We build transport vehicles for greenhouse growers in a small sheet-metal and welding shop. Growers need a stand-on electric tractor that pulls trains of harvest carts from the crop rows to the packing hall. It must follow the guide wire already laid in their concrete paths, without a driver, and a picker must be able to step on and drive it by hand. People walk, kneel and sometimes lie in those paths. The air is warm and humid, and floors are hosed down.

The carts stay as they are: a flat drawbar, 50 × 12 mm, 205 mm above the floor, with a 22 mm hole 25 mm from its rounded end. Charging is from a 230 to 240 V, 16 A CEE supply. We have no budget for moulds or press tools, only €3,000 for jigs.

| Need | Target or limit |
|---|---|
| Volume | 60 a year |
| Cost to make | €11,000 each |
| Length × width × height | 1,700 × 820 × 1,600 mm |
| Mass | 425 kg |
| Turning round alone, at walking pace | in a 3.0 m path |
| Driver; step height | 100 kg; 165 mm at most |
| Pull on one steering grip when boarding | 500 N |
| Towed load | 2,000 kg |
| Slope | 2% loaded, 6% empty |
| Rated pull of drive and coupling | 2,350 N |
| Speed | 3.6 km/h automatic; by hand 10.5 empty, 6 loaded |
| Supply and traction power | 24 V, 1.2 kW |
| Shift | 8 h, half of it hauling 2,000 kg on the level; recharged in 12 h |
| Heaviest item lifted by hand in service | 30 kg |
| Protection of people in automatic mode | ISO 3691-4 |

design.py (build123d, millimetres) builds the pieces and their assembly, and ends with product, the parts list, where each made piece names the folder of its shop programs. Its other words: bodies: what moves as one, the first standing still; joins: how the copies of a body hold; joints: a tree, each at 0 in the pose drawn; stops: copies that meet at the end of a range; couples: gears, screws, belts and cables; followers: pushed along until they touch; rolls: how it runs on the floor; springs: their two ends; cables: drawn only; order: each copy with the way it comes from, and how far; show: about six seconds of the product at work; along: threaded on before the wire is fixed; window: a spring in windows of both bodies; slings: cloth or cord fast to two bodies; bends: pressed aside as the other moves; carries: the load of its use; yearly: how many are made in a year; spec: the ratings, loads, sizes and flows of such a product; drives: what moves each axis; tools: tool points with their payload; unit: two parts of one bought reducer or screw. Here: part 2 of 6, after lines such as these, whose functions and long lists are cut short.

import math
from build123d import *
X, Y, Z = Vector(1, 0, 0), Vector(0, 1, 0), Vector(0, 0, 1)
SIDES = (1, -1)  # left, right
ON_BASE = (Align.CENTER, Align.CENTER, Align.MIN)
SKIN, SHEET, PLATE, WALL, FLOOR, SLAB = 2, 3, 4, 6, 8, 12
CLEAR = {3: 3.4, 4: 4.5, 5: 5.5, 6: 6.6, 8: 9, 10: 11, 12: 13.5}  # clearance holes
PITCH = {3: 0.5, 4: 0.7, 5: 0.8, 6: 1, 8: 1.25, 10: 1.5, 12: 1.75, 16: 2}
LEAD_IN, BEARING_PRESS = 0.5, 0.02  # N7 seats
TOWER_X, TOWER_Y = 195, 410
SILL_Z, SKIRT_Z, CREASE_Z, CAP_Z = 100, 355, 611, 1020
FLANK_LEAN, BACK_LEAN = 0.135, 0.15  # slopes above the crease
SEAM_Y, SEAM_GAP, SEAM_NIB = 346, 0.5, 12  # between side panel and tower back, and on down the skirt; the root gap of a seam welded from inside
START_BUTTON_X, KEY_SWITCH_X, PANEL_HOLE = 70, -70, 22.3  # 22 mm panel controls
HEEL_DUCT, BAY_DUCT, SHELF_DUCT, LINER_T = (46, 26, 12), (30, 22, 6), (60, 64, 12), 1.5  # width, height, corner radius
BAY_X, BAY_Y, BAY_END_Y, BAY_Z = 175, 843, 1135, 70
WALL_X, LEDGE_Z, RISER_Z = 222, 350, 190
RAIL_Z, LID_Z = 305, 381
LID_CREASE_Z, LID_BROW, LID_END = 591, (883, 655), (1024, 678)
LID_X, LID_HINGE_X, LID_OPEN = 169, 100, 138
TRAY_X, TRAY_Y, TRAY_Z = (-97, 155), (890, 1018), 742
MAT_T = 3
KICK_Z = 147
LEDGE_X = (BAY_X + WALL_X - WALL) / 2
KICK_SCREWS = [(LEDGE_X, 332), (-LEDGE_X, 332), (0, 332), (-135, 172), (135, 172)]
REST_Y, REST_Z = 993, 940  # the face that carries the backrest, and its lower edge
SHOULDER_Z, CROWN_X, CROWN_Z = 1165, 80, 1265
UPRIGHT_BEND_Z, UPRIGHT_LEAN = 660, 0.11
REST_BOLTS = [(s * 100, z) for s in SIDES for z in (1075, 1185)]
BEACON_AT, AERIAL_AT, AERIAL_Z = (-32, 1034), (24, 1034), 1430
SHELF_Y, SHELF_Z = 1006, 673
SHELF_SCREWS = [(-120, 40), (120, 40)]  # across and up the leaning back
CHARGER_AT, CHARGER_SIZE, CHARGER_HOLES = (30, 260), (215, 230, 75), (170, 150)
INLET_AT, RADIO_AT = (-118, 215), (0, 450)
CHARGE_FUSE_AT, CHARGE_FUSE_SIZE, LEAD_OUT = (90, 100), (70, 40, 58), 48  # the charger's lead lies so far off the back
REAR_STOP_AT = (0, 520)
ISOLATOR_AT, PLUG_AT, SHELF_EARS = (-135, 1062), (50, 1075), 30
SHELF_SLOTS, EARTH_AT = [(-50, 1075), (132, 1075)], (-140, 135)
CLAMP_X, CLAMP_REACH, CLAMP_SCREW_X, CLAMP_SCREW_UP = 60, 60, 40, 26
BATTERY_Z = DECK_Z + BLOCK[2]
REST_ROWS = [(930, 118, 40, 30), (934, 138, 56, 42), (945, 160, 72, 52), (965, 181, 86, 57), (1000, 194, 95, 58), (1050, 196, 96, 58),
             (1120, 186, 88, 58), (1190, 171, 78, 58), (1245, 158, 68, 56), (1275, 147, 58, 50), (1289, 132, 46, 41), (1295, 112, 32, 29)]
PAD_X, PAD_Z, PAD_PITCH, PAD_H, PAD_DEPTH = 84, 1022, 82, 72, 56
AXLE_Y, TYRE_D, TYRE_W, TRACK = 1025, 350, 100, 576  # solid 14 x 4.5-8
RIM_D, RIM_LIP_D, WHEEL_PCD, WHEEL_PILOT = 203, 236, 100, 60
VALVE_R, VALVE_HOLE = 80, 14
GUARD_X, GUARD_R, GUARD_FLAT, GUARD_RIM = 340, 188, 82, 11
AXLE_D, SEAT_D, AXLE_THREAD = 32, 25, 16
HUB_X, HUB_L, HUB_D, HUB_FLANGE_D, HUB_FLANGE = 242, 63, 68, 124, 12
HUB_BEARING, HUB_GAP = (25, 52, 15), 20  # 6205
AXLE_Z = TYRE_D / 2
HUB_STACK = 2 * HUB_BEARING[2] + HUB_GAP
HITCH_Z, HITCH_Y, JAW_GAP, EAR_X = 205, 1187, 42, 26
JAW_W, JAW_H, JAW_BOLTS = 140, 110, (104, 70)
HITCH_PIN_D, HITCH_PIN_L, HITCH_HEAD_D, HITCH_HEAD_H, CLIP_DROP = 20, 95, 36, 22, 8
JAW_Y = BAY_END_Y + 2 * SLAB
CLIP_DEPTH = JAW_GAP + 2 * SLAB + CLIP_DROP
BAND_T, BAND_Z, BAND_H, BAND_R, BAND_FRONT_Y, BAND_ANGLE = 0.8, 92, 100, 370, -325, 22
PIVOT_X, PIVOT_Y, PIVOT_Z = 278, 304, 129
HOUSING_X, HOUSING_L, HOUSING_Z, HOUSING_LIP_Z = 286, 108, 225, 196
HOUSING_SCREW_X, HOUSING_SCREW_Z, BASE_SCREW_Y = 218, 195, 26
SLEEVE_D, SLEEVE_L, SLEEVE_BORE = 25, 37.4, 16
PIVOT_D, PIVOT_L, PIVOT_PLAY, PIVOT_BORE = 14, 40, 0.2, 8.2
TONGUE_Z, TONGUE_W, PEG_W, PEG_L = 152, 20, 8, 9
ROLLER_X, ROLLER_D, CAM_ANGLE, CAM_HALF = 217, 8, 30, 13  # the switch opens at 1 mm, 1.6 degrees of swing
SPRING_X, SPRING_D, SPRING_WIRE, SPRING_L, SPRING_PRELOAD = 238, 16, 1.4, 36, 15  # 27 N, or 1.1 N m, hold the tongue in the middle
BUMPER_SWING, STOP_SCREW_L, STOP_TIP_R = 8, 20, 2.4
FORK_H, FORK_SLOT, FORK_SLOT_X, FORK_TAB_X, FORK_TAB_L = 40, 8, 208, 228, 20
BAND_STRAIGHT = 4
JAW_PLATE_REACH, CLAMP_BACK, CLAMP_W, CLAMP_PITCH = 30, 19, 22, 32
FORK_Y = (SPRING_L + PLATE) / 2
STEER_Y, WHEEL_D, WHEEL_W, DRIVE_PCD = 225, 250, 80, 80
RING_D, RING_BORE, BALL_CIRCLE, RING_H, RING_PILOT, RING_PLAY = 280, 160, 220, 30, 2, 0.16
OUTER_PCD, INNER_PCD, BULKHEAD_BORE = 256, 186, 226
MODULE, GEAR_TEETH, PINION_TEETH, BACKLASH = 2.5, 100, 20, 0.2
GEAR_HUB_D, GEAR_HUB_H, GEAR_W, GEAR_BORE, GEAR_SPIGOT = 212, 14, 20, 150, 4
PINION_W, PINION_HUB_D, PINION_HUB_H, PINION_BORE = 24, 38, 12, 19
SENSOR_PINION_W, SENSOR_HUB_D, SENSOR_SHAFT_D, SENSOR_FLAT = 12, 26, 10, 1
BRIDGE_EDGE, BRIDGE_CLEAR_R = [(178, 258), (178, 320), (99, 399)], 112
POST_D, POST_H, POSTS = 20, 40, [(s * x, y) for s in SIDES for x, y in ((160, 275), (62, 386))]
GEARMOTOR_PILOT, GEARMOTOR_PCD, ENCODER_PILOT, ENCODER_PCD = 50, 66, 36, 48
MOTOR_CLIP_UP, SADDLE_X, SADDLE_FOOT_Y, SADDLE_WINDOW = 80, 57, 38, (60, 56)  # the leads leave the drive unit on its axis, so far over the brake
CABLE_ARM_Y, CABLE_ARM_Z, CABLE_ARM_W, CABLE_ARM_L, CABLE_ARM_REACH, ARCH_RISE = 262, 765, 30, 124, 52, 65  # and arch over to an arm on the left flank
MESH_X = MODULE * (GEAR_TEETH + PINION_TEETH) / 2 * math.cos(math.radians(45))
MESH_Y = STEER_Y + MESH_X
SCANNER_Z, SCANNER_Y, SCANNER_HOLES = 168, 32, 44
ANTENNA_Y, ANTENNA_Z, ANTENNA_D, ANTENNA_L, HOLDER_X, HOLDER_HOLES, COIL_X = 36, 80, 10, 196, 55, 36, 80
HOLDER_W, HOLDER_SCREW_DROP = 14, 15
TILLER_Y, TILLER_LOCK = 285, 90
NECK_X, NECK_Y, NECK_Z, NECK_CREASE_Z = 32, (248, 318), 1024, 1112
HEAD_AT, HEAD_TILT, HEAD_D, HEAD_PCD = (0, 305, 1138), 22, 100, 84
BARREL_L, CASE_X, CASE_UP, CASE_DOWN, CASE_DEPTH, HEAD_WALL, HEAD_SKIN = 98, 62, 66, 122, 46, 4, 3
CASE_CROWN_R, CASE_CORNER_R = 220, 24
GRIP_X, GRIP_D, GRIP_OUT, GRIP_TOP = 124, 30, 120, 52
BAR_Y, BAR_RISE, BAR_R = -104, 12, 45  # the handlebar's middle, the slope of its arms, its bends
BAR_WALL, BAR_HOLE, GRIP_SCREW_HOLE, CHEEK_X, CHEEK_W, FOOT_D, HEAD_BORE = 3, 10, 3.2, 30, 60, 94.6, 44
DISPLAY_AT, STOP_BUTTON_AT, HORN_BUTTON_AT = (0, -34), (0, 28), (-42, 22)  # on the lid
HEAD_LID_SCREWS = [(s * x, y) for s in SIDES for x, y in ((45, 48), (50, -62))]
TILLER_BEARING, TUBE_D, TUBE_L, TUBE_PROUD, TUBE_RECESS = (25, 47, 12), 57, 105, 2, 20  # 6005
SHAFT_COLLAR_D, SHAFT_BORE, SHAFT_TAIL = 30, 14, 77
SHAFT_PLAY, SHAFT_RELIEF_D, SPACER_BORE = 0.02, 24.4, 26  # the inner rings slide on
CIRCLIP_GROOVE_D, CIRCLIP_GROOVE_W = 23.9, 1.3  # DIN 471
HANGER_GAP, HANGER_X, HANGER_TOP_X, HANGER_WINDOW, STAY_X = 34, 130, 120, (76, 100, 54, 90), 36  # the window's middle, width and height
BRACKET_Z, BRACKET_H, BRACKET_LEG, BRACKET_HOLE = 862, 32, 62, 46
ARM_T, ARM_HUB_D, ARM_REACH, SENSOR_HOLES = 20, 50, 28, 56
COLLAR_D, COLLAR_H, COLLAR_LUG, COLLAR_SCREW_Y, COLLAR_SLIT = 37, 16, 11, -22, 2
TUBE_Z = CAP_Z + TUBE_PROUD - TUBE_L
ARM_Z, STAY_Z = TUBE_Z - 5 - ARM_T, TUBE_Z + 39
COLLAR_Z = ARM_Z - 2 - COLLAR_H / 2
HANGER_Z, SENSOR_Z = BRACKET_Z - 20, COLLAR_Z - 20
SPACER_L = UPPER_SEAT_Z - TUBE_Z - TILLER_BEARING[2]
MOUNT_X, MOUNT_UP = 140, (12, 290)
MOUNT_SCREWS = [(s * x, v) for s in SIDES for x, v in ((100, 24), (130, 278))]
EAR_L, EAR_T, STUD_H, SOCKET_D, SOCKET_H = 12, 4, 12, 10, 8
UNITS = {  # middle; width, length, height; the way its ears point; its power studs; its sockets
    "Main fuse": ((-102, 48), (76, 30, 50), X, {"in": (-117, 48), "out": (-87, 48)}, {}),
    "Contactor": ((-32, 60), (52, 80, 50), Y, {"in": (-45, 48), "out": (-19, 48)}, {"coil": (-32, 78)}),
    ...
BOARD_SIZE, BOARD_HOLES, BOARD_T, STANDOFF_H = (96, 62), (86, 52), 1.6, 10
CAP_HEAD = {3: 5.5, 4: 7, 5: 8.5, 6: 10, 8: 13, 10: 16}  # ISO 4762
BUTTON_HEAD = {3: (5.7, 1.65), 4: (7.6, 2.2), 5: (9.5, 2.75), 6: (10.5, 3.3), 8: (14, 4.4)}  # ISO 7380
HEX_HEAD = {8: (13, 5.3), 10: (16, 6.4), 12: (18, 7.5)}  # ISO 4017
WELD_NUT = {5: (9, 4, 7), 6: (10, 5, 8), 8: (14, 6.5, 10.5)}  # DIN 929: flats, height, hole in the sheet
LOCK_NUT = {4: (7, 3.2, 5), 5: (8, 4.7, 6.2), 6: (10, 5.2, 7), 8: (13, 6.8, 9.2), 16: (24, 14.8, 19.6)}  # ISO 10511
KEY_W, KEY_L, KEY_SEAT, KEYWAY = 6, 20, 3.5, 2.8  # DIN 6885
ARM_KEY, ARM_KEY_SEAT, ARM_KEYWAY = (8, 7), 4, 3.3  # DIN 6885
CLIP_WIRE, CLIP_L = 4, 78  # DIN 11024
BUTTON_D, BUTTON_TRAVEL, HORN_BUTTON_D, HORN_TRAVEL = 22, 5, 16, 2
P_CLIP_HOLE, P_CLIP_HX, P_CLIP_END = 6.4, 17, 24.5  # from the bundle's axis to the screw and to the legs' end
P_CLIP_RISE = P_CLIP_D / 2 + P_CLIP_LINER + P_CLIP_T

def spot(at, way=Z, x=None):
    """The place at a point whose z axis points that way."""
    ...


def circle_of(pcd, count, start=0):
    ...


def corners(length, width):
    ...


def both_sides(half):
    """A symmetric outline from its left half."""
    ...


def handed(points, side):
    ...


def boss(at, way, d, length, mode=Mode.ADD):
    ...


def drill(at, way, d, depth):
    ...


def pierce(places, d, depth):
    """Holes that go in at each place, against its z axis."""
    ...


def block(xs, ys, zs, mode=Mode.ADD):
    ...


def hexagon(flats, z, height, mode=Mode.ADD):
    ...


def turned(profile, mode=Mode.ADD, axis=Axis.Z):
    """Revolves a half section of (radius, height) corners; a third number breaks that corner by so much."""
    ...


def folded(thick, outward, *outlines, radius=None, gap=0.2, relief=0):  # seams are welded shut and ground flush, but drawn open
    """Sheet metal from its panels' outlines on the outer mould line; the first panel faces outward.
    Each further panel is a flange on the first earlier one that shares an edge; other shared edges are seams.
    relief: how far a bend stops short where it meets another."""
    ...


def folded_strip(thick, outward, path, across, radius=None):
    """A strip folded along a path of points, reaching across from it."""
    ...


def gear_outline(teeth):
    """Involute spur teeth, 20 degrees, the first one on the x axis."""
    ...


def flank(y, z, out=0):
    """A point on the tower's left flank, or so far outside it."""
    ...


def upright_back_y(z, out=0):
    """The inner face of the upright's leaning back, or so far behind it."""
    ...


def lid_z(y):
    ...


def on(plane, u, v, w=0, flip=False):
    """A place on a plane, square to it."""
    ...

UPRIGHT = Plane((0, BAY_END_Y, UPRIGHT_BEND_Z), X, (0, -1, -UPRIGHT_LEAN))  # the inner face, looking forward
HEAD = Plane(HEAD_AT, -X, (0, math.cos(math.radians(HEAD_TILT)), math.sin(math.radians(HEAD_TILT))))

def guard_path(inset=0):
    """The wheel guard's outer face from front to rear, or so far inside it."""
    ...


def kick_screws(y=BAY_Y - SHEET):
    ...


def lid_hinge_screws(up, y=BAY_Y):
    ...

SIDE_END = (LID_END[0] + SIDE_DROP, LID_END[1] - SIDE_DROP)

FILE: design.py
def make_upright_side():
    """Its seam with the box side runs down from the lid's end."""
    front = SIDE_END[0] + SEAM_GAP
    with BuildPart() as side:
        with BuildSketch(Plane.YZ):
            Polygon((front, LEDGE_Z), (BAY_END_Y, LEDGE_Z), (BAY_END_Y, UPRIGHT_BEND_Z - 1), (upright_back_y(UPRIGHT_BEND_Z + 1), UPRIGHT_BEND_Z + 1),
                    (upright_back_y(SHOULDER_Z), SHOULDER_Z), (REST_Y, SHOULDER_Z), (REST_Y, REST_Z), (front, SIDE_END[1]), align=None)
        extrude(amount=PLATE / 2, both=True)
    return side.part


def make_wheel_wall():
    front, brow, front_top, rear_top, tail, rear = guard_path()
    ledge_y = front_top[0] - (front_top[1] - LEDGE_Z)
    with BuildPart() as wall:
        with BuildSketch(Plane.YZ):
            Polygon(front, rear, tail, rear_top, front_top, (ledge_y, LEDGE_Z), (BAY_Y, LEDGE_Z), (BAY_Y, KICK_Z - 2), (front[0], KICK_Z - 2), align=None)
            with Locations((AXLE_Y, AXLE_Z)):
                Circle(AXLE_D / 2 + 0.2, mode=Mode.SUBTRACT)
        extrude(amount=WALL / 2, both=True)
    return wall.part


def make_wheel_guard():
    width = GUARD_X - SHEET - WALL_X
    with BuildPart() as guard:
        add(folded_strip(SHEET, -Y, [(-width / 2, y, z) for y, z in guard_path()], X * width))
    return guard.part


def make_guard_rim():  # too narrow to fold: it is welded on and ground flush
    with BuildPart() as rim:
        with BuildSketch(Plane.YZ) as outline:
            Polygon(*guard_path(), *guard_path(GUARD_RIM)[::-1], align=None)
            fillet(outline.vertices().filter_by_position(Axis.Y, AXLE_Z, AXLE_Z + GUARD_R), 2 * SHEET)
        extrude(amount=SHEET / 2, both=True)
    return rim.part


def make_ledge():
    width, face = 2 * (LEDGE_X - BAY_X), BAY_Y + FLOOR
    with BuildPart() as ledge:
        add(folded_strip(PLATE, -Y, [(-width / 2, face, RISER_Z), (-width / 2, face, LEDGE_Z), (-width / 2, BAY_END_Y, LEDGE_Z)], X * width))
        pierce([spot((0, face, KICK_SCREWS[0][1]), -Y)], WELD_NUT[8][2], PLATE)
    return ledge.part


def hitch_bolts(y):
    return [spot((x, y, HITCH_Z + z), Y) for x, z in corners(*JAW_BOLTS)]


def make_hitch_plate():
    with BuildPart() as plate:
        with BuildSketch(Plane.XZ.offset(-BAY_END_Y)):
            Polygon(*both_sides([(BAY_X, BAY_Z), (WALL_X - WALL, SILL_Z), (WALL_X - WALL, LEDGE_Z)]), align=None)
        extrude(amount=-SLAB)
        pierce(hitch_bolts(BAY_END_Y + SLAB), 12, SLAB)
    return plate.part


def on_upright(points):
    return [on(UPRIGHT, u, v, -SHEET, flip=True) for u, v in points]


def shifted(middle, points):
    return [(middle[0] + u, middle[1] + v) for u, v in points]


CHARGER_SCREWS = shifted(CHARGER_AT, corners(*CHARGER_HOLES))
INLET_SCREWS = shifted(INLET_AT, [(0, -22), (0, 22)])
RADIO_SCREWS = shifted(RADIO_AT, [(-35, 0), (35, 0)])
CHARGE_FUSE_SCREWS = shifted(CHARGE_FUSE_AT, [(-25, 0), (25, 0)])


def clamp_screws(y=BAY_END_Y + SHEET):
    return [spot((s * CLAMP_SCREW_X, y, BATTERY_Z + CLAMP_SCREW_UP), Y) for s in SIDES]


def make_upright_back():
    bend_z = UPRIGHT_BEND_Z + SHEET * math.tan(math.atan(UPRIGHT_LEAN) / 2)
    leaning = lambda x, z: (x, upright_back_y(z, SHEET), z)
    with BuildPart() as back:
        add(folded(SHEET, Y, both_sides([(BAY_X, BAY_END_Y + SHEET, LEDGE_Z), leaning(BAY_X, bend_z)]),
                   both_sides([leaning(BAY_X, bend_z), leaning(BAY_X, SHOULDER_Z), leaning(CROWN_X, CROWN_Z)])))
        pierce(on_upright(SHELF_SCREWS + CHARGER_SCREWS), CLEAR[6], SHEET)
        pierce(on_upright(INLET_SCREWS + RADIO_SCREWS + CHARGE_FUSE_SCREWS), CLEAR[5], SHEET)
        pierce(on_upright([REAR_STOP_AT]), PANEL_HOLE, SHEET)
        with BuildSketch(*[Plane(place.position, Z, Y) for place in clamp_screws()]):  # the clamp is set down onto the battery
            SlotCenterToCenter(8, CLEAR[8])
        extrude(amount=-SHEET, mode=Mode.SUBTRACT)
        pierce([spot(leaning(x, z), -UPRIGHT.z_dir) for x, z in REST_BOLTS], 22, SHEET)  # a driver reaches the backrest's screws
    return back.part


def make_upright_cap():
    rise = Vector(BAY_X - CROWN_X, 0, SHOULDER_Z - CROWN_Z).normalized()
    foot = Vector(BAY_X, 0, SHOULDER_Z) - rise * (SHEET * rise.X / -rise.Z)  # its inner edge stands on the upright side
    ends = lambda x, z: [(x, REST_Y, z), (x, upright_back_y(z), z)]
    shoulder = ends(CROWN_X, CROWN_Z) + ends(foot.X, foot.Z)[::-1]
    with BuildPart() as cap:
        add(folded(SHEET, Z, both_sides(ends(CROWN_X, CROWN_Z)), shoulder, handed(shoulder, -1)))
        pierce([spot((*BEACON_AT, CROWN_Z))], PANEL_HOLE, SHEET)
        pierce([spot((*AERIAL_AT, CROWN_Z))], 12.5, SHEET)
    return cap.part


def make_backrest_plate():
    slope = (CROWN_Z - SHOULDER_Z) / (BAY_X - CROWN_X)
    under = lambda x: SHOULDER_Z + (BAY_X - x) * slope - SHEET * math.hypot(1, slope)
    inner = BAY_X - PLATE
    with BuildPart() as plate:
        with BuildSketch(Plane.XZ.offset(-REST_Y)):
            Polygon(*both_sides([(inner, REST_Z), (inner, under(inner)), (CROWN_X + 1, under(CROWN_X + 1)), (CROWN_X - 4, CROWN_Z - SHEET)]), align=None)
            with Locations(*REST_BOLTS):
                Circle(CLEAR[8] / 2, mode=Mode.SUBTRACT)
            with Locations((0, REST_BOLTS[1][1] - 20)):
                RectangleRounded(150, 150, 20, mode=Mode.SUBTRACT)  # a hand reaches beacon, aerial and radio
        extrude(amount=-SHEET)
    return plate.part


def make_kick_plate():
    with BuildPart() as plate:
        with BuildSketch(Plane.XZ.offset(-BAY_Y)) as outline:
            Polygon(*both_sides([(WALL_X - 1, KICK_Z), (WALL_X - 1, LEDGE_Z)]), align=None)
            fillet(outline.vertices(), 3)
        extrude(amount=SHEET)
        pierce(kick_screws(), CLEAR[8], SHEET)
    return plate.part


def make_hinge_rail():
    end = WALL_X - WALL - 1
    with BuildPart() as rail:
        with BuildSketch(Plane.XZ.offset(-BAY_Y)):
            Polygon(*both_sides([(end, RAIL_Z), (end, LEDGE_Z), (BAY_X, LEDGE_Z), (BAY_X, LID_Z - 1)]), align=None)
        extrude(amount=-FLOOR)
        pierce(kick_screws(BAY_Y)[:2], CLEAR[8], FLOOR)
        pierce(kick_screws(BAY_Y)[2:3], 8, FLOOR)
        pierce(lid_hinge_screws(-1), 5, FLOOR)
    return rail.part


def make_battery_lid():
    with BuildPart() as lid:
        add(folded_strip(SKIN, -Y, [(-LID_X, *p) for p in ((BAY_Y, LID_Z + 1), (BAY_Y, LID_CREASE_Z), LID_BROW, LID_END)], X * 2 * LID_X))
        pierce(lid_hinge_screws(1), CLEAR[5], SKIN)
    return lid.part


def make_tray():
    foot = [(x, y, lid_z(y)) for x, y in ((TRAY_X[0], TRAY_Y[0]), (TRAY_X[1], TRAY_Y[0]), (TRAY_X[1], TRAY_Y[1]), (TRAY_X[0], TRAY_Y[1]))]
    walls = [[a, b, (*b[:2], TRAY_Z), (*a[:2], TRAY_Z)] for a, b in zip(foot, foot[1:] + foot[:1])]
    with BuildPart() as tray:
        add(folded(SKIN, -Z, foot, *walls))
    return tray.part


def make_tray_mat():
    with BuildPart() as mat:
        with BuildSketch():
            RectangleRounded(TRAY_X[1] - TRAY_X[0] - 12, TRAY_Y[1] - TRAY_Y[0] - 12, 5)
        extrude(amount=MAT_T)
    return mat.part


def make_shelf():
    x, top = BAY_X - PLATE - 2, SHELF_Z + 42
    with BuildPart() as shelf:
        add(folded_strip(SHEET, -Z, [(-x, SHELF_Y, SHELF_Z - SHEET), *((-x, upright_back_y(z), z) for z in (SHELF_Z - SHEET, top))], X * 2 * x))
        pierce([on(UPRIGHT, u, v, flip=True) for u, v in SHELF_SCREWS], WELD_NUT[6][2], SHEET)
        pierce([spot((x, y + k * SHELF_EARS, SHELF_Z)) for x, y in (ISOLATOR_AT, PLUG_AT) for k in SIDES], WELD_NUT[5][2], SHEET)
        with BuildSketch(Plane.XY.offset(SHELF_Z)):  # cable ways
            with Locations(*SHELF_SLOTS):
                RectangleRounded(*SHELF_DUCT)
        extrude(amount=-SHEET, mode=Mode.SUBTRACT)
    return shelf.part


def make_battery_clamp():
    with BuildPart() as clamp:
        add(folded_strip(PLATE, -Z, [(-CLAMP_X, BAY_END_Y - CLAMP_REACH, BATTERY_Z), (-CLAMP_X, BAY_END_Y, BATTERY_Z), (-CLAMP_X, BAY_END_Y, BATTERY_Z + 42)], X * 2 * CLAMP_X))
        pierce(clamp_screws(BAY_END_Y), WELD_NUT[8][2], PLATE)
    return clamp.part


def make_backrest():
    """Moulded foam on a steel pan: side bolsters round three ribbed pads. Its back lies on y = 0."""
    with BuildPart() as rest:
        for z, half, bolster, middle in REST_ROWS:
            front = [(half - 12, 0), (half, -0.3 * bolster), (half - 7, -0.75 * bolster), (0.81 * half, -bolster), (0.66 * half, -0.45 * bolster - 0.55 * middle), (0.5 * half, -middle - 1), (0.2 * half, -middle)]
            with BuildSketch(Plane.XY.offset(z)):
                with BuildLine():
                    Spline(*both_sides(front), tangents=[(1, -0.5), (1, 0.5)])
                    Line((12 - half, 0), (half - 12, 0))
                make_face()
        loft()
        with BuildSketch(Plane.XZ.offset(PAD_DEPTH - 12)):  # the sunken field round the pads
            with Locations((0, PAD_Z + PAD_PITCH + 14)):
                RectangleRounded(2 * PAD_X + 14, 2 * PAD_PITCH + PAD_H + 42, 14)
        extrude(amount=50, taper=-25, mode=Mode.SUBTRACT)
        with BuildPart():
            with Locations(*[(0, 15 - PAD_DEPTH, PAD_Z + k * PAD_PITCH) for k in range(3)]):
                Box(2 * PAD_X, 30, PAD_H)
            fillet(edges(), 10)
        pierce([spot((x, 0, z), Y) for x, z in REST_BOLTS], 8, 20)
    return rest.part


# ---------------------------------------------------------------- rear wheels and hitch

def make_rear_tyre():
    half, r = TYRE_W / 2, TYRE_D / 2
    with BuildPart() as tyre:
        with BuildSketch(Plane.XZ) as section:
            with BuildLine():
                Polyline((RIM_LIP_D / 2, half - 7), (RIM_D / 2, half - 12), (RIM_D / 2, 12 - half), (RIM_LIP_D / 2, 7 - half))
                for s in SIDES:
                    ThreePointArc((RIM_LIP_D / 2, s * (half - 7)), (r - 34, s * half), (r - 9, s * (half - 8)))
                    RadiusArc((r - 9, s * (half - 8)), (r, s * (half - 22)), s * 18)
                Line((r, half - 22), (r, 22 - half))
            make_face()
            with Locations((r, -14), (r, 14)):
                Rectangle(8, 5, mode=Mode.SUBTRACT)
        revolve(axis=Axis.Z)
    return tyre.part


def make_rear_rim():
    half, r, lip = TYRE_W / 2, RIM_D / 2, RIM_LIP_D / 2
    with BuildPart() as rim:
        turned([(WHEEL_PILOT / 2 + 0.1, 0), (r - 30, 0), (r - 18, -6), (r - 3, -6), (r - 3, 10 - half), (lip, 4 - half), (lip, 7 - half), (r, 12 - half), (r, half - 12), (lip, half - 7),
                (lip, half - 1, 1.5), (lip - 5, half - 1, 1.5), (lip - 8, half - 6), (r - 3, half - 9, 2), (r - 4, half - 24), (r - 10, half - 28), (r - 12, 2, 3), (r - 20, 0), (r - 30, PLATE), (WHEEL_PILOT / 2 + 0.1, PLATE)])
        pierce([spot((x, y, PLATE)) for x, y in circle_of(WHEEL_PCD, 4, 45)], CLEAR[10], PLATE)
        drill((VALVE_R, 0, -10), Z, VALVE_HOLE, 20)
    return rim.part


def make_stub_axle():
    shoulder = HUB_X - BAY_X
    seat_end, r, thread = shoulder + HUB_STACK - 0.5, (SEAT_D - 0.02) / 2, AXLE_THREAD / 2
    with BuildPart() as axle:
        turned([(0, 0), (AXLE_D / 2, 0), (AXLE_D / 2, shoulder, LEAD_IN), (r, shoulder), (r, seat_end, LEAD_IN), (thread - 1.5, seat_end), (thread - 1.5, seat_end + 3),
                (thread, seat_end + 3), (thread, seat_end + 30, 1.5), (0, seat_end + 30)])
    return axle.part


def make_hub():
    seat, width, face = (HUB_BEARING[1] - BEARING_PRESS) / 2, HUB_BEARING[2], TRACK / 2 - HUB_X
    with BuildPart() as hub:
        turned([(seat, 0, LEAD_IN), (HUB_D / 2, 0, 1), (HUB_D / 2, face - HUB_FLANGE), (HUB_FLANGE_D / 2, face - HUB_FLANGE, 1), (HUB_FLANGE_D / 2, face, 1), (WHEEL_PILOT / 2, face),
                (WHEEL_PILOT / 2, HUB_L, 1), (seat, HUB_L, LEAD_IN), (seat, HUB_L - 4), (seat + 0.6, HUB_L - 4), (seat + 0.6, HUB_L - 7), (seat, HUB_L - 7),  # the dust cap's groove
                (seat, width + HUB_GAP), (seat - 3, width + HUB_GAP), (seat - 3, width), (seat, width)])
        pierce([spot((x, y, face)) for x, y in circle_of(WHEEL_PCD, 4, 45)], 10, HUB_FLANGE)
    return hub.part


def make_hub_spacer():
    with BuildPart() as spacer:
        turned([(SEAT_D / 2 + 0.25, 0), (AXLE_D / 2, 0, LEAD_IN), (AXLE_D / 2, HUB_GAP, LEAD_IN), (SEAT_D / 2 + 0.25, HUB_GAP)])
    return spacer.part


def make_dust_cap():
    r = HUB_BEARING[1] / 2 - 0.05
    with BuildPart() as cap:
        turned([(r - 1.5, -9), (r, -9, LEAD_IN), (r, -6.8), (r + 0.5, -4.8), (r + 0.5, -4.3), (r, -4), (r, 0), (r + 2, 0), (r + 2, 2), (r - 2, 2), (r - 4, 20, 4), (0, 20), (0, 18.5), (r - 5.5, 18.5, 3.5), (r - 3.5, 0.5), (r - 1.5, 0.5)])
    return cap.part


def make_jaw_back():
    with BuildPart() as back:
        with BuildSketch():
            RectangleRounded(JAW_W, JAW_H, 12)
            with GridLocations(*JAW_BOLTS, 2, 2):
                Circle(CLEAR[12] / 2, mode=Mode.SUBTRACT)
        extrude(amount=SLAB)
    return back.part


def make_jaw_ear():
    with BuildPart() as ear:
        with BuildSketch():
            Circle(EAR_X)
            Rectangle(2 * EAR_X, HITCH_Y - JAW_Y, align=(Align.CENTER, Align.MAX))
            Circle(HITCH_PIN_D / 2 + 0.4, mode=Mode.SUBTRACT)
        extrude(amount=SLAB)
    return ear.part


def make_hitch_pin():
    r, head = HITCH_PIN_D / 2, HITCH_HEAD_D / 2
    with BuildPart() as pin:
        turned([(0, -HITCH_PIN_L), (r - 3, -HITCH_PIN_L), (r, 8 - HITCH_PIN_L), (r, 0), (head, 0, 1), (head, HITCH_HEAD_H, 3), (0, HITCH_HEAD_H)])
        drill((-r, 0, -CLIP_DEPTH), X, CLIP_WIRE + 0.5, HITCH_PIN_D)
    return pin.part


# ---------------------------------------------------------------- bumper

BAND_OUT = Vector(math.cos(math.radians(BAND_ANGLE)), math.sin(math.radians(BAND_ANGLE)))  # square to the band's left end
BAND_BACK = Vector(-BAND_OUT.Y, BAND_OUT.X)
BAND_OUTSIDE = SLEEVE_D / 2 + WALL + BAND_T


def band_place(side, out, back=0, z=BAND_Z + BAND_H / 2):
    """A place at one end of the band, so far out from the pivot and behind it, facing outward."""
    at = Vector(PIVOT_X, PIVOT_Y, z) + BAND_OUT * out + BAND_BACK * back
    return spot((side * at.X, at.Y, at.Z), (side * BAND_OUT.X, BAND_OUT.Y, 0), (side * BAND_BACK.X, BAND_BACK.Y, 0))


def band_screws(out):
    return [band_place(s, out, CLAMP_BACK, BAND_Z + BAND_H / 2 + k * CLAMP_PITCH) for s in SIDES for k in (-1, 0, 1)]


def make_bumper_band():
    """Both long edges are dressed round."""
    on_end, widest = Vector(PIVOT_X, PIVOT_Y) + BAND_OUT * BAND_OUTSIDE, Vector(BAND_R, BAND_FRONT_Y + BAND_R)
    side_end = widest + Y * BAND_STRAIGHT
    flank_r = (on_end - side_end).dot(BAND_OUT) / (1 - BAND_OUT.X)  # the arc that runs from the hoop into the straight end
    end, start = on_end + BAND_BACK * JAW_PLATE_REACH, side_end + (BAND_OUT - X) * flank_r
    with BuildPart() as band:
        with BuildSketch(Plane.XY.offset(BAND_Z)):
            with BuildLine():
                for s in SIDES:
                    for inset in (0, BAND_T):
                        way = handed([tuple(p) for p in (end - BAND_OUT * inset, start - BAND_OUT * inset, side_end - X * inset, widest - X * inset, (0, BAND_FRONT_Y + inset))], s)
                        Line(way[0], way[1])
                        RadiusArc(way[1], way[2], s * (flank_r - inset))
                        Line(way[2], way[3])
                        RadiusArc(way[3], way[4], s * (BAND_R - inset))
                    Line(*handed([tuple(end), tuple(end - BAND_OUT * BAND_T)], s))
            make_face()
        extrude(amount=BAND_H)
        pierce(band_screws(BAND_OUTSIDE), CLEAR[6], BAND_T)
    return band.part


def housing_screws(out=0):
    """On the left housing, whose origin is the pivot's foot."""
    return [spot((HOUSING_SCREW_X - PIVOT_X, k * (HOUSING_L / 2 - out), HOUSING_SCREW_Z - PIVOT_Z), Y * k) for k in SIDES]


def stop_screws():
    return [spot((SPRING_X - PIVOT_X, k * (HOUSING_L / 2 - SKIN), TONGUE_Z - PIVOT_Z), Y * k) for k in SIDES]


def make_bumper_base():
    root, half, top, knee = TOWER_X - PIVOT_X, HOUSING_L / 2 - SKIN, HOUSING_Z - PIVOT_Z - 14, SPRING_X - PIVOT_X + 16
    cheeks = [[(root, k * half, -PLATE), (knee, k * half, -PLATE), (knee, k * half, top), (root, k * half, top)] for k in SIDES]
    with BuildPart() as base:
        add(folded(PLATE, -Z, [(root, -half, -PLATE), (knee, -half, -PLATE), (knee, half, -PLATE), (root, half, -PLATE)],
                   [(root, -half, -PLATE), (root, half, -PLATE), (root, half, top), (root, -half, top)], *cheeks))
        with BuildSketch() as ear:
            with BuildLine():
                CenterArc((0, 0), SLEEVE_D / 2 - 1, -50, 100)
                Line((knee, 28), (knee, -28))
            make_hull()
            Circle(PIVOT_BORE / 2, mode=Mode.SUBTRACT)
        extrude(amount=-PLATE)
        pierce([spot((root, k * BASE_SCREW_Y, HOUSING_SCREW_Z - PIVOT_Z), -X) for k in SIDES], CLEAR[8], PLATE)
        pierce([spot((root, 0, TONGUE_Z - PIVOT_Z), -X)], 12.5, PLATE)
        pierce(housing_screws(SKIN) + stop_screws(), WELD_NUT[6][2], PLATE)
        with BuildSketch():  # slots that locate the forks
            with Locations(*[(FORK_TAB_X - PIVOT_X, k * FORK_Y) for k in SIDES]):
                Rectangle(FORK_TAB_L + 0.2, PLATE + 0.2)
        extrude(amount=-PLATE, mode=Mode.SUBTRACT)
    return base.part


def make_spring_fork():
    """Two stand in the base, the spring's length apart. The tongue swings through their slots; their prongs stop the spring's ends."""
    root, tip, slot_end = TOWER_X - PIVOT_X + PLATE, SPRING_X - PIVOT_X + SPRING_D / 2 + 4, FORK_SLOT_X - PIVOT_X
    with BuildPart() as fork:
        with BuildSketch(Plane.XZ):
            Polygon((root + 5, 0), (tip, 0), (tip, FORK_H), (root, FORK_H), (root, 5), align=None)
            with Locations((FORK_TAB_X - PIVOT_X, 0)):
                Rectangle(FORK_TAB_L, PLATE, align=(Align.CENTER, Align.MAX))
            with Locations((tip, TONGUE_Z - PIVOT_Z)):
                SlotOverall(2 * (tip - slot_end), FORK_SLOT, mode=Mode.SUBTRACT)
        extrude(amount=PLATE / 2, both=True)
    return fork.part

def make_bumper_housing():
    root, tip, half, top = TOWER_X - PIVOT_X, HOUSING_X - PIVOT_X, HOUSING_L / 2, HOUSING_Z - PIVOT_Z
    lip = HOUSING_LIP_Z - PIVOT_Z
    with BuildPart() as housing:
        add(folded(SKIN, Z, [(root, -half, top), (tip, -half, top), (tip, half, top), (root, half, top)],
                   [(tip, -half, top), (tip, half, top), (tip, half, lip), (tip, -half, lip)],
                   *([(root, k * half, top), (tip, k * half, top), (tip, k * half, -PLATE), (root, k * half, -PLATE)] for k in SIDES)))
        pierce(housing_screws(), CLEAR[6], SKIN)
    return housing.part


def make_bumper_sleeve():
    with BuildPart() as sleeve:
        turned([(SLEEVE_BORE / 2, 0), (SLEEVE_D / 2, 0, LEAD_IN), (SLEEVE_D / 2, SLEEVE_L, LEAD_IN), (SLEEVE_BORE / 2, SLEEVE_L)])
    return sleeve.part


def make_pivot_tube():
    """The pivot screw clamps it to the base, so the sleeve keeps its 0.6 mm of end play."""
    r = (PIVOT_D - PIVOT_PLAY) / 2
    with BuildPart() as tube:
        turned([(PIVOT_BORE / 2, 0), (r, 0, 0.3), (r, PIVOT_L, 0.3), (PIVOT_BORE / 2, PIVOT_L)])
    return tube.part


def make_bumper_tongue():
    """The spring lies preloaded on the pegs of its window: a swing either way squeezes it further against a fork, until an edge meets a stop screw.
    The switch's roller rests in the vee at its tip, and that swing forces the contacts open."""
    arm, swing, cam = PIVOT_X - SPRING_X, math.radians(BUMPER_SWING), math.radians(CAM_ANGLE)
    half, window = (HOUSING_L / 2 - SKIN - STOP_SCREW_L) * math.cos(swing) - (arm + STOP_TIP_R) * math.sin(swing), SPRING_D + 3
    vee = ROLLER_X - PIVOT_X + ROLLER_D / 2 / math.cos(cam)
    horn = vee - CAM_HALF * math.tan(cam)
    side = [(0, TONGUE_W / 2), (window / 2 + WALL - arm, half), (-window / 2 - WALL - arm, half), (horn, CAM_HALF + 3), (horn, CAM_HALF)]
    with BuildPart() as tongue:
        with BuildSketch():
            Polygon(*side, (vee, 0), *((x, -y) for x, y in reversed(side)), align=None)
            Circle(SLEEVE_D / 2, mode=Mode.SUBTRACT)
            with Locations((-arm, 0)):
                Rectangle(window, SPRING_L, mode=Mode.SUBTRACT)
                with GridLocations(1, SPRING_L - PEG_L, 1, 2):
                    Rectangle(PEG_W, PEG_L)
        extrude(amount=WALL / 2, both=True)
    return tongue.part


def make_band_plate():
    with BuildPart() as plate:
        with BuildSketch():
            RectangleRounded(2 * JAW_PLATE_REACH, BAND_H, 4)
            with Locations((CLAMP_BACK, 0)), GridLocations(1, CLAMP_PITCH, 1, 3):
                Circle(3, mode=Mode.SUBTRACT)
        extrude(amount=WALL)
    return plate.part


def make_band_clamp():
    with BuildPart() as clamp:
        with BuildSketch():
            RectangleRounded(CLAMP_W, BAND_H, 4)
            with GridLocations(1, CLAMP_PITCH, 1, 3):
                Circle(CLEAR[6] / 2, mode=Mode.SUBTRACT)
        extrude(amount=SHEET)
    return clamp.part


def make_bumper_spring():
    with BuildPart() as spring:
        boss((0, 0, 0), Z, SPRING_D, SPRING_L)
        drill((0, 0, 0), Z, SPRING_D - 2 * SPRING_WIRE, SPRING_L)
    return spring.part


# ---------------------------------------------------------------- tiller

def under_flange(up):
    """y and z on the front face of the head's flange, so far up from its middle."""
    return tuple(HEAD.from_local_coords((0, up, -PLATE)))[1:]


NECK_TOP = under_flange(30)
NECK_NAPE = under_flange((under_flange(0)[0] - NECK_Y[1]) / math.sin(math.radians(HEAD_TILT)))
HEAD_SCREWS = circle_of(HEAD_PCD, 4)[:3]
BAR_SLOPE = math.tan(math.radians(BAR_RISE))
BAR_PATH = [Vector(x, y, GRIP_OUT) for x, y in ((GRIP_X, GRIP_TOP), (GRIP_X, BAR_Y + GRIP_X * BAR_SLOPE), (0, BAR_Y), (-GRIP_X, BAR_Y + GRIP_X * BAR_SLOPE), (-GRIP_X, GRIP_TOP))]
BAR_MOUTH = spot((0, BAR_Y + BAR_R * (math.hypot(1, BAR_SLOPE) - 1) + GRIP_D / 2, GRIP_OUT), Y)  # the throttle's lead leaves the bar here
BRACKETS = [spot(handed([flank(TILLER_Y + HANGER_GAP + FLOOR, BRACKET_Z, -SHEET)], s)[0], Y, (-s, 0, -FLANK_LEAN)) for s in SIDES]
BRACKET_BOLTS = [bracket * spot((BRACKET_HOLE, 0, 0), -Z) for bracket in BRACKETS]


def grip_top(side):
    return spot((side * GRIP_X, GRIP_TOP, GRIP_OUT), Y, X)


def grip_screws():
    return [grip_top(s) * spot((0, -GRIP_D / 2, -12), -Y) for s in SIDES]


def make_neck():
    foot, crease = (NECK_X, NECK_Y[0], NECK_Z), (NECK_X, NECK_Y[0], NECK_CREASE_Z)
    cheek = [foot, crease, (NECK_X, *NECK_TOP), (NECK_X, *NECK_NAPE), (NECK_X, NECK_Y[1], NECK_Z)]
    brow = Vector(cheek[2]) - (Vector(cheek[2]) - Vector(crease)).normalized() * 1.2  # its inner edge meets the flange
    with BuildPart() as neck:
        add(folded(SKIN, -Y, both_sides([foot, crease]), both_sides([crease, tuple(brow)]), cheek, handed(cheek, -1)))
    return neck.part


def make_neck_foot():
    x = NECK_X - SKIN
    with BuildPart() as foot:
        block((-x, x), (NECK_Y[0] + SKIN, NECK_Y[1]), (NECK_Z, NECK_Z + WALL))
        chamfer(foot.edges().filter_by(Axis.Z).group_by(Axis.Y)[0], 2.5)
        pierce([spot((0, TILLER_Y, NECK_Z), -Z)], TILLER_BEARING[0] + 0.4, WALL)
    return foot.part


def make_neck_back():
    x = NECK_X - SKIN
    with BuildPart() as back:
        block((-x, x), (NECK_Y[1] - WALL, NECK_Y[1]), (NECK_Z + WALL, NECK_NAPE[1]))
    return back.part


def make_head_flange():
    with BuildPart() as flange:
        with BuildSketch():
            Circle(HEAD_D / 2)
            Circle(HEAD_BORE / 2, mode=Mode.SUBTRACT)
            with Locations(*HEAD_SCREWS):
                Circle(CLEAR[5] / 2, mode=Mode.SUBTRACT)
        extrude(amount=-PLATE)
    return flange.part


def make_head_foot():
    """The handlebar stands on the flange by this disc, steel on steel."""
    with BuildPart() as foot:
        with BuildSketch():
            Circle(FOOT_D / 2)
            Circle(HEAD_BORE / 2, mode=Mode.SUBTRACT)
            with Locations(*HEAD_SCREWS):
                Circle(2.5, mode=Mode.SUBTRACT)
        extrude(amount=FLOOR)
    return foot.part


def make_head_cheek():
    """Two of them reach from the foot through the barrel, and down the case to a saddle on the handlebar."""
    half, r = CHEEK_W / 2, GRIP_D / 2
    saddle = BAR_Y + (CHEEK_X + WALL / 2) * BAR_SLOPE + r * (math.hypot(1, BAR_SLOPE) - 1)
    with BuildPart() as cheek:
        with BuildSketch(Plane.YZ) as outline:
            Polygon((-half, FLOOR), (half, FLOOR), (half, GRIP_OUT / 2), (0, GRIP_OUT + r), (saddle + 9, GRIP_OUT + r), (saddle + 9, GRIP_OUT - r), (-half, GRIP_OUT - r), align=None)
            fillet(outline.vertices().sort_by_distance((-half, GRIP_OUT - r))[0], WALL)
            with Locations((saddle, GRIP_OUT)):
                Circle(r, mode=Mode.SUBTRACT)
        extrude(amount=WALL / 2, both=True)
    return cheek.part


def make_handlebar():
    """One steel tube makes both arms and both grips. z runs from the flange toward the driver, y up the grips."""
    with BuildPart() as bar:
        with BuildLine() as centre:
            FilletPolyline(*BAR_PATH, radius=BAR_R)
        with BuildSketch(Plane(BAR_PATH[0], z_dir=Y)):
            Circle(GRIP_D / 2)
            Circle(GRIP_D / 2 - BAR_WALL, mode=Mode.SUBTRACT)
        sweep(path=centre.line)
        pierce(grip_screws(), GRIP_SCREW_HOLE, 2 * BAR_WALL)
        pierce([BAR_MOUTH * Location((0, 0, 1))], BAR_HOLE, 3 * BAR_WALL)
    return bar.part


def head_outline(inset=0):
    with BuildSketch() as outline:
        with Locations((0, inset - CASE_DOWN)):
            Rectangle(2 * (CASE_X - inset), CASE_CROWN_R, align=(Align.CENTER, Align.MIN))
        with Locations((0, CASE_UP - CASE_CROWN_R)):
            Circle(CASE_CROWN_R - inset, mode=Mode.INTERSECT)
        fillet(outline.vertices(), CASE_CORNER_R - inset)
    return outline.sketch


def bar_crossings(z):
    """Where the handlebar runs out through the case: z along its arm, x toward the driver."""
    return [spot((s * CHEEK_X, BAR_Y + CHEEK_X * BAR_SLOPE, z), (s, BAR_SLOPE, 0), Z) for s in SIDES]


def make_control_head():
    """A cover that carries no load: it slides over the foot, and its lid clamps it to the handlebar."""
    back, lift, mouth = BARREL_L + CASE_DEPTH, 0.3, FOOT_D / 2 + 0.3
    with BuildPart() as head:
        extrude(head_outline().moved(Location((0, 0, BARREL_L))), CASE_DEPTH)
        fillet(head.edges().group_by(Axis.Z)[0], 7)
        turned([(0, lift), (HEAD_D / 2, lift), (HEAD_D / 2 + 4, BARREL_L), (0, BARREL_L)])
        with BuildPart(mode=Mode.SUBTRACT) as room:
            extrude(head_outline(HEAD_SKIN).moved(Location((0, 0, BARREL_L + HEAD_SKIN))), CASE_DEPTH)
            fillet(room.edges().group_by(Axis.Z)[0], 7 - HEAD_SKIN)
            turned([(0, 0), (mouth, 0), (mouth, FLOOR), (HEAD_D / 2 + 4 - HEAD_SKIN, BARREL_L + HEAD_WALL), (0, BARREL_L + HEAD_WALL)])
        with Locations(*bar_crossings(GRIP_OUT)):
            Cylinder(GRIP_D / 2, CASE_X, align=ON_BASE, mode=Mode.SUBTRACT)
            Box(CASE_DEPTH, GRIP_D + 0.4, CASE_X, align=(Align.MIN, Align.CENTER, Align.MIN), mode=Mode.SUBTRACT)
        for x, y in HEAD_LID_SCREWS:
            boss((x, y, BARREL_L + 1), Z, 12, CASE_DEPTH - 1)
        pierce([spot((x, y, back)) for x, y in HEAD_LID_SCREWS], 5, 11)  # heat-set inserts
    return head.part


def make_head_lid():
    drop = BARREL_L + CASE_DEPTH - GRIP_OUT
    with BuildPart() as lid:
        extrude(head_outline() - head_outline(HEAD_SKIN), 7 - drop)  # two tongues fill the case's slots and bear on the handlebar
        with BuildPart(mode=Mode.INTERSECT):
            with Locations(*bar_crossings(-drop)):
                Box(drop, GRIP_D - 0.4, CASE_X, align=(Align.MIN, Align.CENTER, Align.MIN))
                Cylinder(GRIP_D / 2, CASE_X, align=ON_BASE, mode=Mode.SUBTRACT)
        extrude(head_outline(), HEAD_WALL)
        fillet(lid.edges().group_by(Axis.Z)[-1], 2.5)
        extrude(head_outline(HEAD_SKIN + 0.6) - head_outline(HEAD_SKIN + 2.6), -4)  # a lip that locates it
        pierce([spot((x, y, HEAD_WALL)) for x, y in HEAD_LID_SCREWS], CLEAR[4], HEAD_WALL)
        for (x, y), d in ((DISPLAY_AT, 52.4), (STOP_BUTTON_AT, PANEL_HOLE), (HORN_BUTTON_AT, HORN_BUTTON_D + 0.3)):  # a 52 mm instrument, 22 and 16 mm controls
            pierce([spot((x, y, HEAD_WALL))], d, HEAD_WALL)
    return lid.part


def make_tiller_tube(stock=0):
    """stock: what is left in its seats until it has been welded in."""
    seat, width, top = (TILLER_BEARING[1] - BEARING_PRESS) / 2, TILLER_BEARING[2], TUBE_L - TUBE_RECESS
    bore, lead_in = seat - stock, LEAD_IN + stock
    with BuildPart() as tube:
        turned([(bore, 0, lead_in), (TUBE_D / 2, 0, LEAD_IN), (TUBE_D / 2, TUBE_L, LEAD_IN), (bore, TUBE_L, lead_in),
                (bore, top - width), (seat - 2.5, top - width), (seat - 2.5, width), (bore, width)])
    return tube.part


def arm_key_place(foot):
    return spot((TILLER_BEARING[0] / 2 - ARM_KEY_SEAT, 0, foot + ARM_T / 2), X, Z)


def make_tiller_shaft():
    """z = 0 is the lower bearing's underside. Both inner rings slide on, and it is relieved between them."""
    bore, _, width = TILLER_BEARING
    r, relief, groove, collar, foot = (bore - SHAFT_PLAY) / 2, SHAFT_RELIEF_D / 2, CIRCLIP_GROOVE_D / 2, TUBE_L - TUBE_RECESS, NECK_Z - TUBE_Z
    tail = bore / 2 - 0.025
    with BuildPart() as shaft:
        turned([(SHAFT_BORE / 2, -SHAFT_TAIL), (tail, -SHAFT_TAIL, LEAD_IN), (tail, -CIRCLIP_GROOVE_W), (groove, -CIRCLIP_GROOVE_W), (groove, 0), (r, 0),
                (r, width + 1), (relief, width + 3), (relief, collar - width - 3), (r, collar - width - 1), (r, collar),
                (SHAFT_COLLAR_D / 2, collar, 1), (SHAFT_COLLAR_D / 2, foot), (bore / 2, foot), (bore / 2, foot + WALL + 3, LEAD_IN), (SHAFT_BORE / 2, foot + WALL + 3)])
        add(arm_key_place(ARM_Z - TUBE_Z) * make_key(*ARM_KEY), mode=Mode.SUBTRACT)
    return shaft.part


def make_tiller_spacer():
    """Stands between the inner rings, as long as the tube's shoulders are apart."""
    with BuildPart() as spacer:
        turned([(SPACER_BORE / 2, 0), (SHAFT_COLLAR_D / 2, 0, LEAD_IN), (SHAFT_COLLAR_D / 2, SPACER_L, LEAD_IN), (SPACER_BORE / 2, SPACER_L)])
    return spacer.part


def make_arm_blank():
    with BuildPart() as blank:
        with BuildSketch():
            with Locations((0, -ARM_REACH)):
                RectangleRounded(2 * HANGER_GAP, ARM_REACH - 8, 3, align=(Align.CENTER, Align.MIN))
            Circle(ARM_HUB_D / 2)
            Circle(TILLER_BEARING[0] / 2, mode=Mode.SUBTRACT)
        extrude(amount=ARM_T)
    return blank.part


def make_stop_arm():
    """Keyed to the shaft; either wing meets the hanger at full lock."""
    with BuildPart() as arm:
        add(make_arm_blank())
        block((0, TILLER_BEARING[0] / 2 + ARM_KEYWAY), (-ARM_KEY[0] / 2, ARM_KEY[0] / 2), (0, ARM_T), Mode.SUBTRACT)  # DIN 6885
        drill((0, 0, ARM_T / 2), X, 5, ARM_HUB_D)  # a set screw bears on the key
    return arm.part


def make_friction_collar():
    """Screwed to the hanger. Disc springs draw its slit shut on the shaft: about 3.5 N m, which a lock nut sets."""
    with BuildPart() as collar:
        with BuildSketch() as outline:
            Circle(COLLAR_D / 2)
            with Locations((0, HANGER_GAP)):
                Rectangle(2 * STAY_X, FLOOR, align=(Align.CENTER, Align.MAX))
                Rectangle(2 * COLLAR_LUG, HANGER_GAP - COLLAR_SCREW_Y + COLLAR_H / 2, align=(Align.CENTER, Align.MAX))
            fillet(outline.vertices().filter_by_position(Axis.X, -COLLAR_LUG - 1, COLLAR_LUG + 1).filter_by_position(Axis.Y, 0, HANGER_GAP - 1), 3)
            Circle(TILLER_BEARING[0] / 2 - 0.03, mode=Mode.SUBTRACT)
            Rectangle(COLLAR_SLIT, HANGER_GAP, align=(Align.CENTER, Align.MAX), mode=Mode.SUBTRACT)
        extrude(amount=COLLAR_H / 2, both=True)
        drill((-COLLAR_LUG, COLLAR_SCREW_Y, 0), X, CLEAR[6], 2 * COLLAR_LUG)
        pierce([spot((s * SENSOR_HOLES / 2, HANGER_GAP, 0), Y) for s in SIDES], CLEAR[4], FLOOR)
    return collar.part


def make_tube_stay():
    """Ties the tube to the hanger, between the bearing seats."""
    with BuildPart() as stay:
        with BuildSketch():
            with Locations((0, HANGER_GAP)):
                Rectangle(2 * STAY_X, HANGER_GAP + STAY_X, align=(Align.CENTER, Align.MAX))
            Circle(TUBE_D / 2 + 0.15, mode=Mode.SUBTRACT)
        extrude(amount=WALL)
        fillet(stay.edges().filter_by(Axis.Z).group_by(Axis.Y)[0], 30)
    return stay.part


def make_hanger():
    """Holds the tiller's tube between the cap and the two brackets, carries collar and sensor, and stops the arm."""
    bolt, top = BRACKET_BOLTS[0].position, CAP_Z - SHEET - HANGER_Z
    with BuildPart() as hanger:
        with BuildSketch() as outline:
            Polygon(*both_sides([(HANGER_X, 0), (HANGER_TOP_X, top)]), align=None)
            fillet(outline.vertices().group_by(Axis.Y)[0], 4)
            with Locations(*both_sides([HANGER_WINDOW[:2]])):
                RectangleRounded(*HANGER_WINDOW[2:], 15, mode=Mode.SUBTRACT)
            with Locations(*both_sides([(bolt.X, 0)])):  # open slots drop over the bolts, which are tightened through the open front cover
                SlotCenterToCenter(2 * (bolt.Z - HANGER_Z + 1), CLEAR[8], rotation=90, mode=Mode.SUBTRACT)
            with Locations(*both_sides([(SENSOR_HOLES / 2, z - HANGER_Z) for z in (SENSOR_Z, COLLAR_Z)])):
                Circle(2, mode=Mode.SUBTRACT)
        extrude(amount=-FLOOR)
    return hanger.part


def make_hanger_bracket():
    """Welded inside the tower back's flange, it takes a push or pull on the grips off the cap's screws."""
    with BuildPart() as bracket:
        add(folded_strip(WALL, -Z, [(x, -BRACKET_H / 2, z) for x, z in ((BRACKET_LEG, 0), (0, 0), (0, BRACKET_LEG))], Y * BRACKET_H, radius=8))
        pierce([spot((BRACKET_HOLE, 0, 0), -Z)], WELD_NUT[8][2], WALL)
    return bracket.part


# ---------------------------------------------------------------- steering

def make_ring_gear():
    spigot = RING_BORE / 2 - 0.03
    with BuildPart() as gear:
        turned([(0, -GEAR_SPIGOT), (spigot, -GEAR_SPIGOT, LEAD_IN), (spigot, 0), (GEAR_HUB_D / 2, 0), (GEAR_HUB_D / 2, GEAR_HUB_H), (0, GEAR_HUB_H)])
        extrude(gear_outline(GEAR_TEETH).moved(Location((0, 0, GEAR_HUB_H))), GEAR_W)
        top = GEAR_HUB_H + GEAR_W
        turned([(0, -GEAR_SPIGOT), (GEAR_BORE / 2, -GEAR_SPIGOT), (GEAR_BORE / 2, top - LEAD_IN), (GEAR_BORE / 2 + LEAD_IN, top), (0, top)], Mode.SUBTRACT)
        pierce([spot((x, y, top)) for x, y in circle_of(INNER_PCD, 8)], CLEAR[8], top)
    return gear.part


def pinion(width, hub_d, bore, screw):
    """Teeth from z = 0, then a hub with a set screw from +y."""
    top = width + PINION_HUB_H
    extrude(gear_outline(PINION_TEETH), width)
    turned([(0, width), (hub_d / 2, width), (hub_d / 2, top, LEAD_IN), (0, top)])
    turned([(0, 0), (bore / 2, 0), (bore / 2, top - LEAD_IN), (bore / 2 + LEAD_IN, top), (0, top)], Mode.SUBTRACT)
    drill((0, 0, width + PINION_HUB_H / 2), Y, screw, hub_d)


def make_steering_pinion():
    with BuildPart() as gear:
        pinion(PINION_W, PINION_HUB_D, PINION_BORE, 5)
        block((0, PINION_BORE / 2 + KEYWAY), (-KEY_W / 2, KEY_W / 2), (0, PINION_W + PINION_HUB_H), Mode.SUBTRACT)  # DIN 6885
    return gear.part


def make_sensor_pinion():
    with BuildPart() as gear:
        pinion(SENSOR_PINION_W, SENSOR_HUB_D, SENSOR_SHAFT_D, 4)
    return gear.part


GEARMOTOR_SCREWS = shifted((MESH_X, MESH_Y), circle_of(GEARMOTOR_PCD, 4))
ENCODER_SCREWS = shifted((-MESH_X, MESH_Y), circle_of(ENCODER_PCD, 3, 45))


def make_steering_bridge():
    with BuildPart() as bridge:
        with BuildSketch() as outline:
            Polygon(*both_sides(BRIDGE_EDGE), align=None)
            fillet(outline.vertices(), 8)
            with Locations((0, STEER_Y)):
                Circle(BRIDGE_CLEAR_R, mode=Mode.SUBTRACT)
            for places, d in ((POSTS, CLEAR[8]), (GEARMOTOR_SCREWS, CLEAR[6]), (ENCODER_SCREWS, CLEAR[4]), ([(MESH_X, MESH_Y)], GEARMOTOR_PILOT), ([(-MESH_X, MESH_Y)], ENCODER_PILOT)):
                with Locations(*places):
                    Circle(d / 2, mode=Mode.SUBTRACT)
        extrude(amount=FLOOR)
    return bridge.part


def make_bridge_post():
    with BuildPart() as post:
        turned([(CLEAR[8] / 2, 0), (POST_D / 2, 0, LEAD_IN), (POST_D / 2, POST_H, LEAD_IN), (CLEAR[8] / 2, POST_H)])
    return post.part


MOTOR_CLIP = spot((0, P_CLIP_RISE, MOTOR_CLIP_UP), -Y, X)  # on the saddle
ARM_CLIP = spot((CABLE_ARM_REACH, 0, 0), -Z, -X)  # on the cable arm
CLIP_SCREW = Location((P_CLIP_HX, 0, 0))


def make_motor_saddle():
    """Stands astride the encoder, under two of the brake's screws, and holds the drive unit's leads on the steering axis."""
    (width, height), face = SADDLE_WINDOW, P_CLIP_RISE
    upright = both_sides([(SADDLE_X, face, 0), (SADDLE_X, face, height), (width / 2, face, MOTOR_CLIP_UP + 12)])
    with BuildPart() as saddle:
        add(folded(SHEET, -Y, upright, both_sides([(SADDLE_X, face, 0), (SADDLE_X, SADDLE_FOOT_Y, 0)])))
        with BuildSketch(Plane.XZ):
            RectangleRounded(width, 2 * height, 10)
        extrude(amount=-SADDLE_FOOT_Y, mode=Mode.SUBTRACT)
        pierce([spot((x, y, SHEET)) for x, y in BRAKE_SCREWS[:2]], CLEAR[6], SHEET)
        pierce([MOTOR_CLIP * CLIP_SCREW], WELD_NUT[6][2], SHEET)
    return saddle.part


def make_cable_arm():
    """Welded inside the tower back's left flange, it holds the same leads before they reach the inverter."""
    with BuildPart() as arm:
        add(folded_strip(PLATE, -Z, [(x, -CABLE_ARM_W / 2, z) for x, z in ((CABLE_ARM_REACH + 12, 0), (0, 0), (0, CABLE_ARM_L))], Y * CABLE_ARM_W))
        pierce([ARM_CLIP * CLIP_SCREW], WELD_NUT[6][2], PLATE)
    return arm.part


# ---------------------------------------------------------------- guidance and controls

def make_antenna_bar():
    """It is no metal, so that it leaves the coils' tuning alone."""
    with BuildPart() as bar:
        Cylinder(ANTENNA_D / 2, ANTENNA_L)
    return bar.part


def make_antenna_holder():
    """Hangs from the nose shelf; a screw across the slit grips the bar, whose axis is x."""
    top = SCANNER_Z - WALL - ANTENNA_Z
    with BuildPart() as holder:
        with BuildSketch(Plane.YZ) as side:
            with Locations((0, top)):
                Rectangle(HOLDER_HOLES + 14, WALL, align=(Align.CENTER, Align.MAX))
                Rectangle(HOLDER_W, top + HOLDER_SCREW_DROP + 6, align=(Align.CENTER, Align.MAX))
            fillet(side.vertices().group_by(Axis.Y)[1].sort_by(Axis.X)[1:3], 4)
            Circle(ANTENNA_D / 2 + 5)
            Circle(ANTENNA_D / 2 + 0.05, mode=Mode.SUBTRACT)
            Rectangle(1.5, HOLDER_SCREW_DROP + 6, align=(Align.CENTER, Align.MAX), mode=Mode.SUBTRACT)
        extrude(amount=HOLDER_W / 2, both=True)
        pierce([spot((0, k * HOLDER_HOLES / 2, top)) for k in SIDES], CLEAR[5], WALL)
        drill((0, -HOLDER_W / 2, -HOLDER_SCREW_DROP), Y, CLEAR[4], HOLDER_W)
    return holder.part


def ear_holes(name):
    middle, size, way, *_ = UNITS[name]
    reach = Vector(size).dot(way) / 2 - EAR_L / 2
    across = [k * (size[0] / 2 - 15) for k in SIDES] if name == "Inverter" else [0]
    return shifted(middle, [(s * reach * way.X + a, s * reach * way.Y) for s in SIDES for a in across])


UNIT_SCREWS = [hole for name in UNITS for hole in ear_holes(name)]


def make_controller_plate():
    with BuildPart() as plate:
        with BuildSketch():
            with Locations((0, MOUNT_UP[0])):
                RectangleRounded(2 * MOUNT_X, MOUNT_UP[1] - MOUNT_UP[0], 6, align=(Align.CENTER, Align.MIN))
            for places, thread in ((MOUNT_SCREWS, 6), (UNIT_SCREWS, 5)):
                with Locations(*places):
                    Circle(thread / 2, mode=Mode.SUBTRACT)
        extrude(amount=-FLOOR)
    return plate.part


def make_guidance_board():
    with BuildPart() as board:
        with BuildSketch():
            RectangleRounded(*BOARD_SIZE, 3)
            with GridLocations(*BOARD_HOLES, 2, 2):
                Circle(1.6, mode=Mode.SUBTRACT)
        extrude(amount=BOARD_T)
    return board.part


# ---------------------------------------------------------------- standard parts

def shank(d, length, top=0):
    turned([(0, top), (d / 2, top), (d / 2, -length, 0.6 * PITCH[d]), (0, -length)])


def make_cap_screw(d, length):
    with BuildPart() as screw:
        turned([(0, 0), (CAP_HEAD[d] / 2, 0), (CAP_HEAD[d] / 2, d, 0.1 * d), (0, d)])
        shank(d, length)
        hexagon(round(0.8 * d), 0.45 * d, d, Mode.SUBTRACT)
    return screw.part


def make_button_screw(d, length):
    r, height = BUTTON_HEAD[d][0] / 2, BUTTON_HEAD[d][1]
    with BuildPart() as screw:
        with BuildSketch(Plane.XZ):
            with BuildLine():
                Polyline((0.42 * d, height), (0, height), (0, 0), (r, 0), (r, 0.15 * height))
                RadiusArc((r, 0.15 * height), (0.42 * d, height), -1.1 * r)
            make_face()
        revolve(axis=Axis.Z)
        shank(d, length)
        hexagon(0.62 * d, 0.35 * height, height, Mode.SUBTRACT)
    return screw.part


def make_hex_bolt(d, length):
    with BuildPart() as bolt:
        hexagon(HEX_HEAD[d][0], 0, HEX_HEAD[d][1])
        shank(d, length)
    return bolt.part


def make_set_screw(d, length):
    with BuildPart() as screw:
        shank(d, length)
        hexagon(d / 2, -0.4 * d, d, Mode.SUBTRACT)
    return screw.part


def make_countersunk_screw(d, length):
    with BuildPart() as screw:
        turned([(0, 0), (1.12 * d, 0), (d / 2, -0.62 * d), (d / 2, -length, 0.6 * PITCH[d]), (0, -length)])
        hexagon(0.6 * d, -0.4 * d, d, Mode.SUBTRACT)
    return screw.part


def make_tapping_screw():  # 2.9 x 13
    with BuildPart() as screw:
        turned([(0, 2.4), (2.75, 2.4, 0.95), (2.75, 0), (1.45, 0), (1.45, -10.7), (0.3, -13), (0, -13)])
    return screw.part


def make_lock_nut(d):
    flats, body, height = LOCK_NUT[d]
    with BuildPart() as nut:
        hexagon(flats, 0, body)
        turned([(0, body), (0.48 * flats, body), (0.48 * flats, height, 0.1 * d), (0, height)])
        drill((0, 0, 0), Z, d, height)
    return nut.part


def make_ring(bore, outside, height, foot=0):
    """A washer, an insert or one ring of a bearing."""
    with BuildPart() as ring:
        turned([(bore / 2, foot), (outside / 2, foot), (outside / 2, foot + height), (bore / 2, foot + height)])
    return ring.part
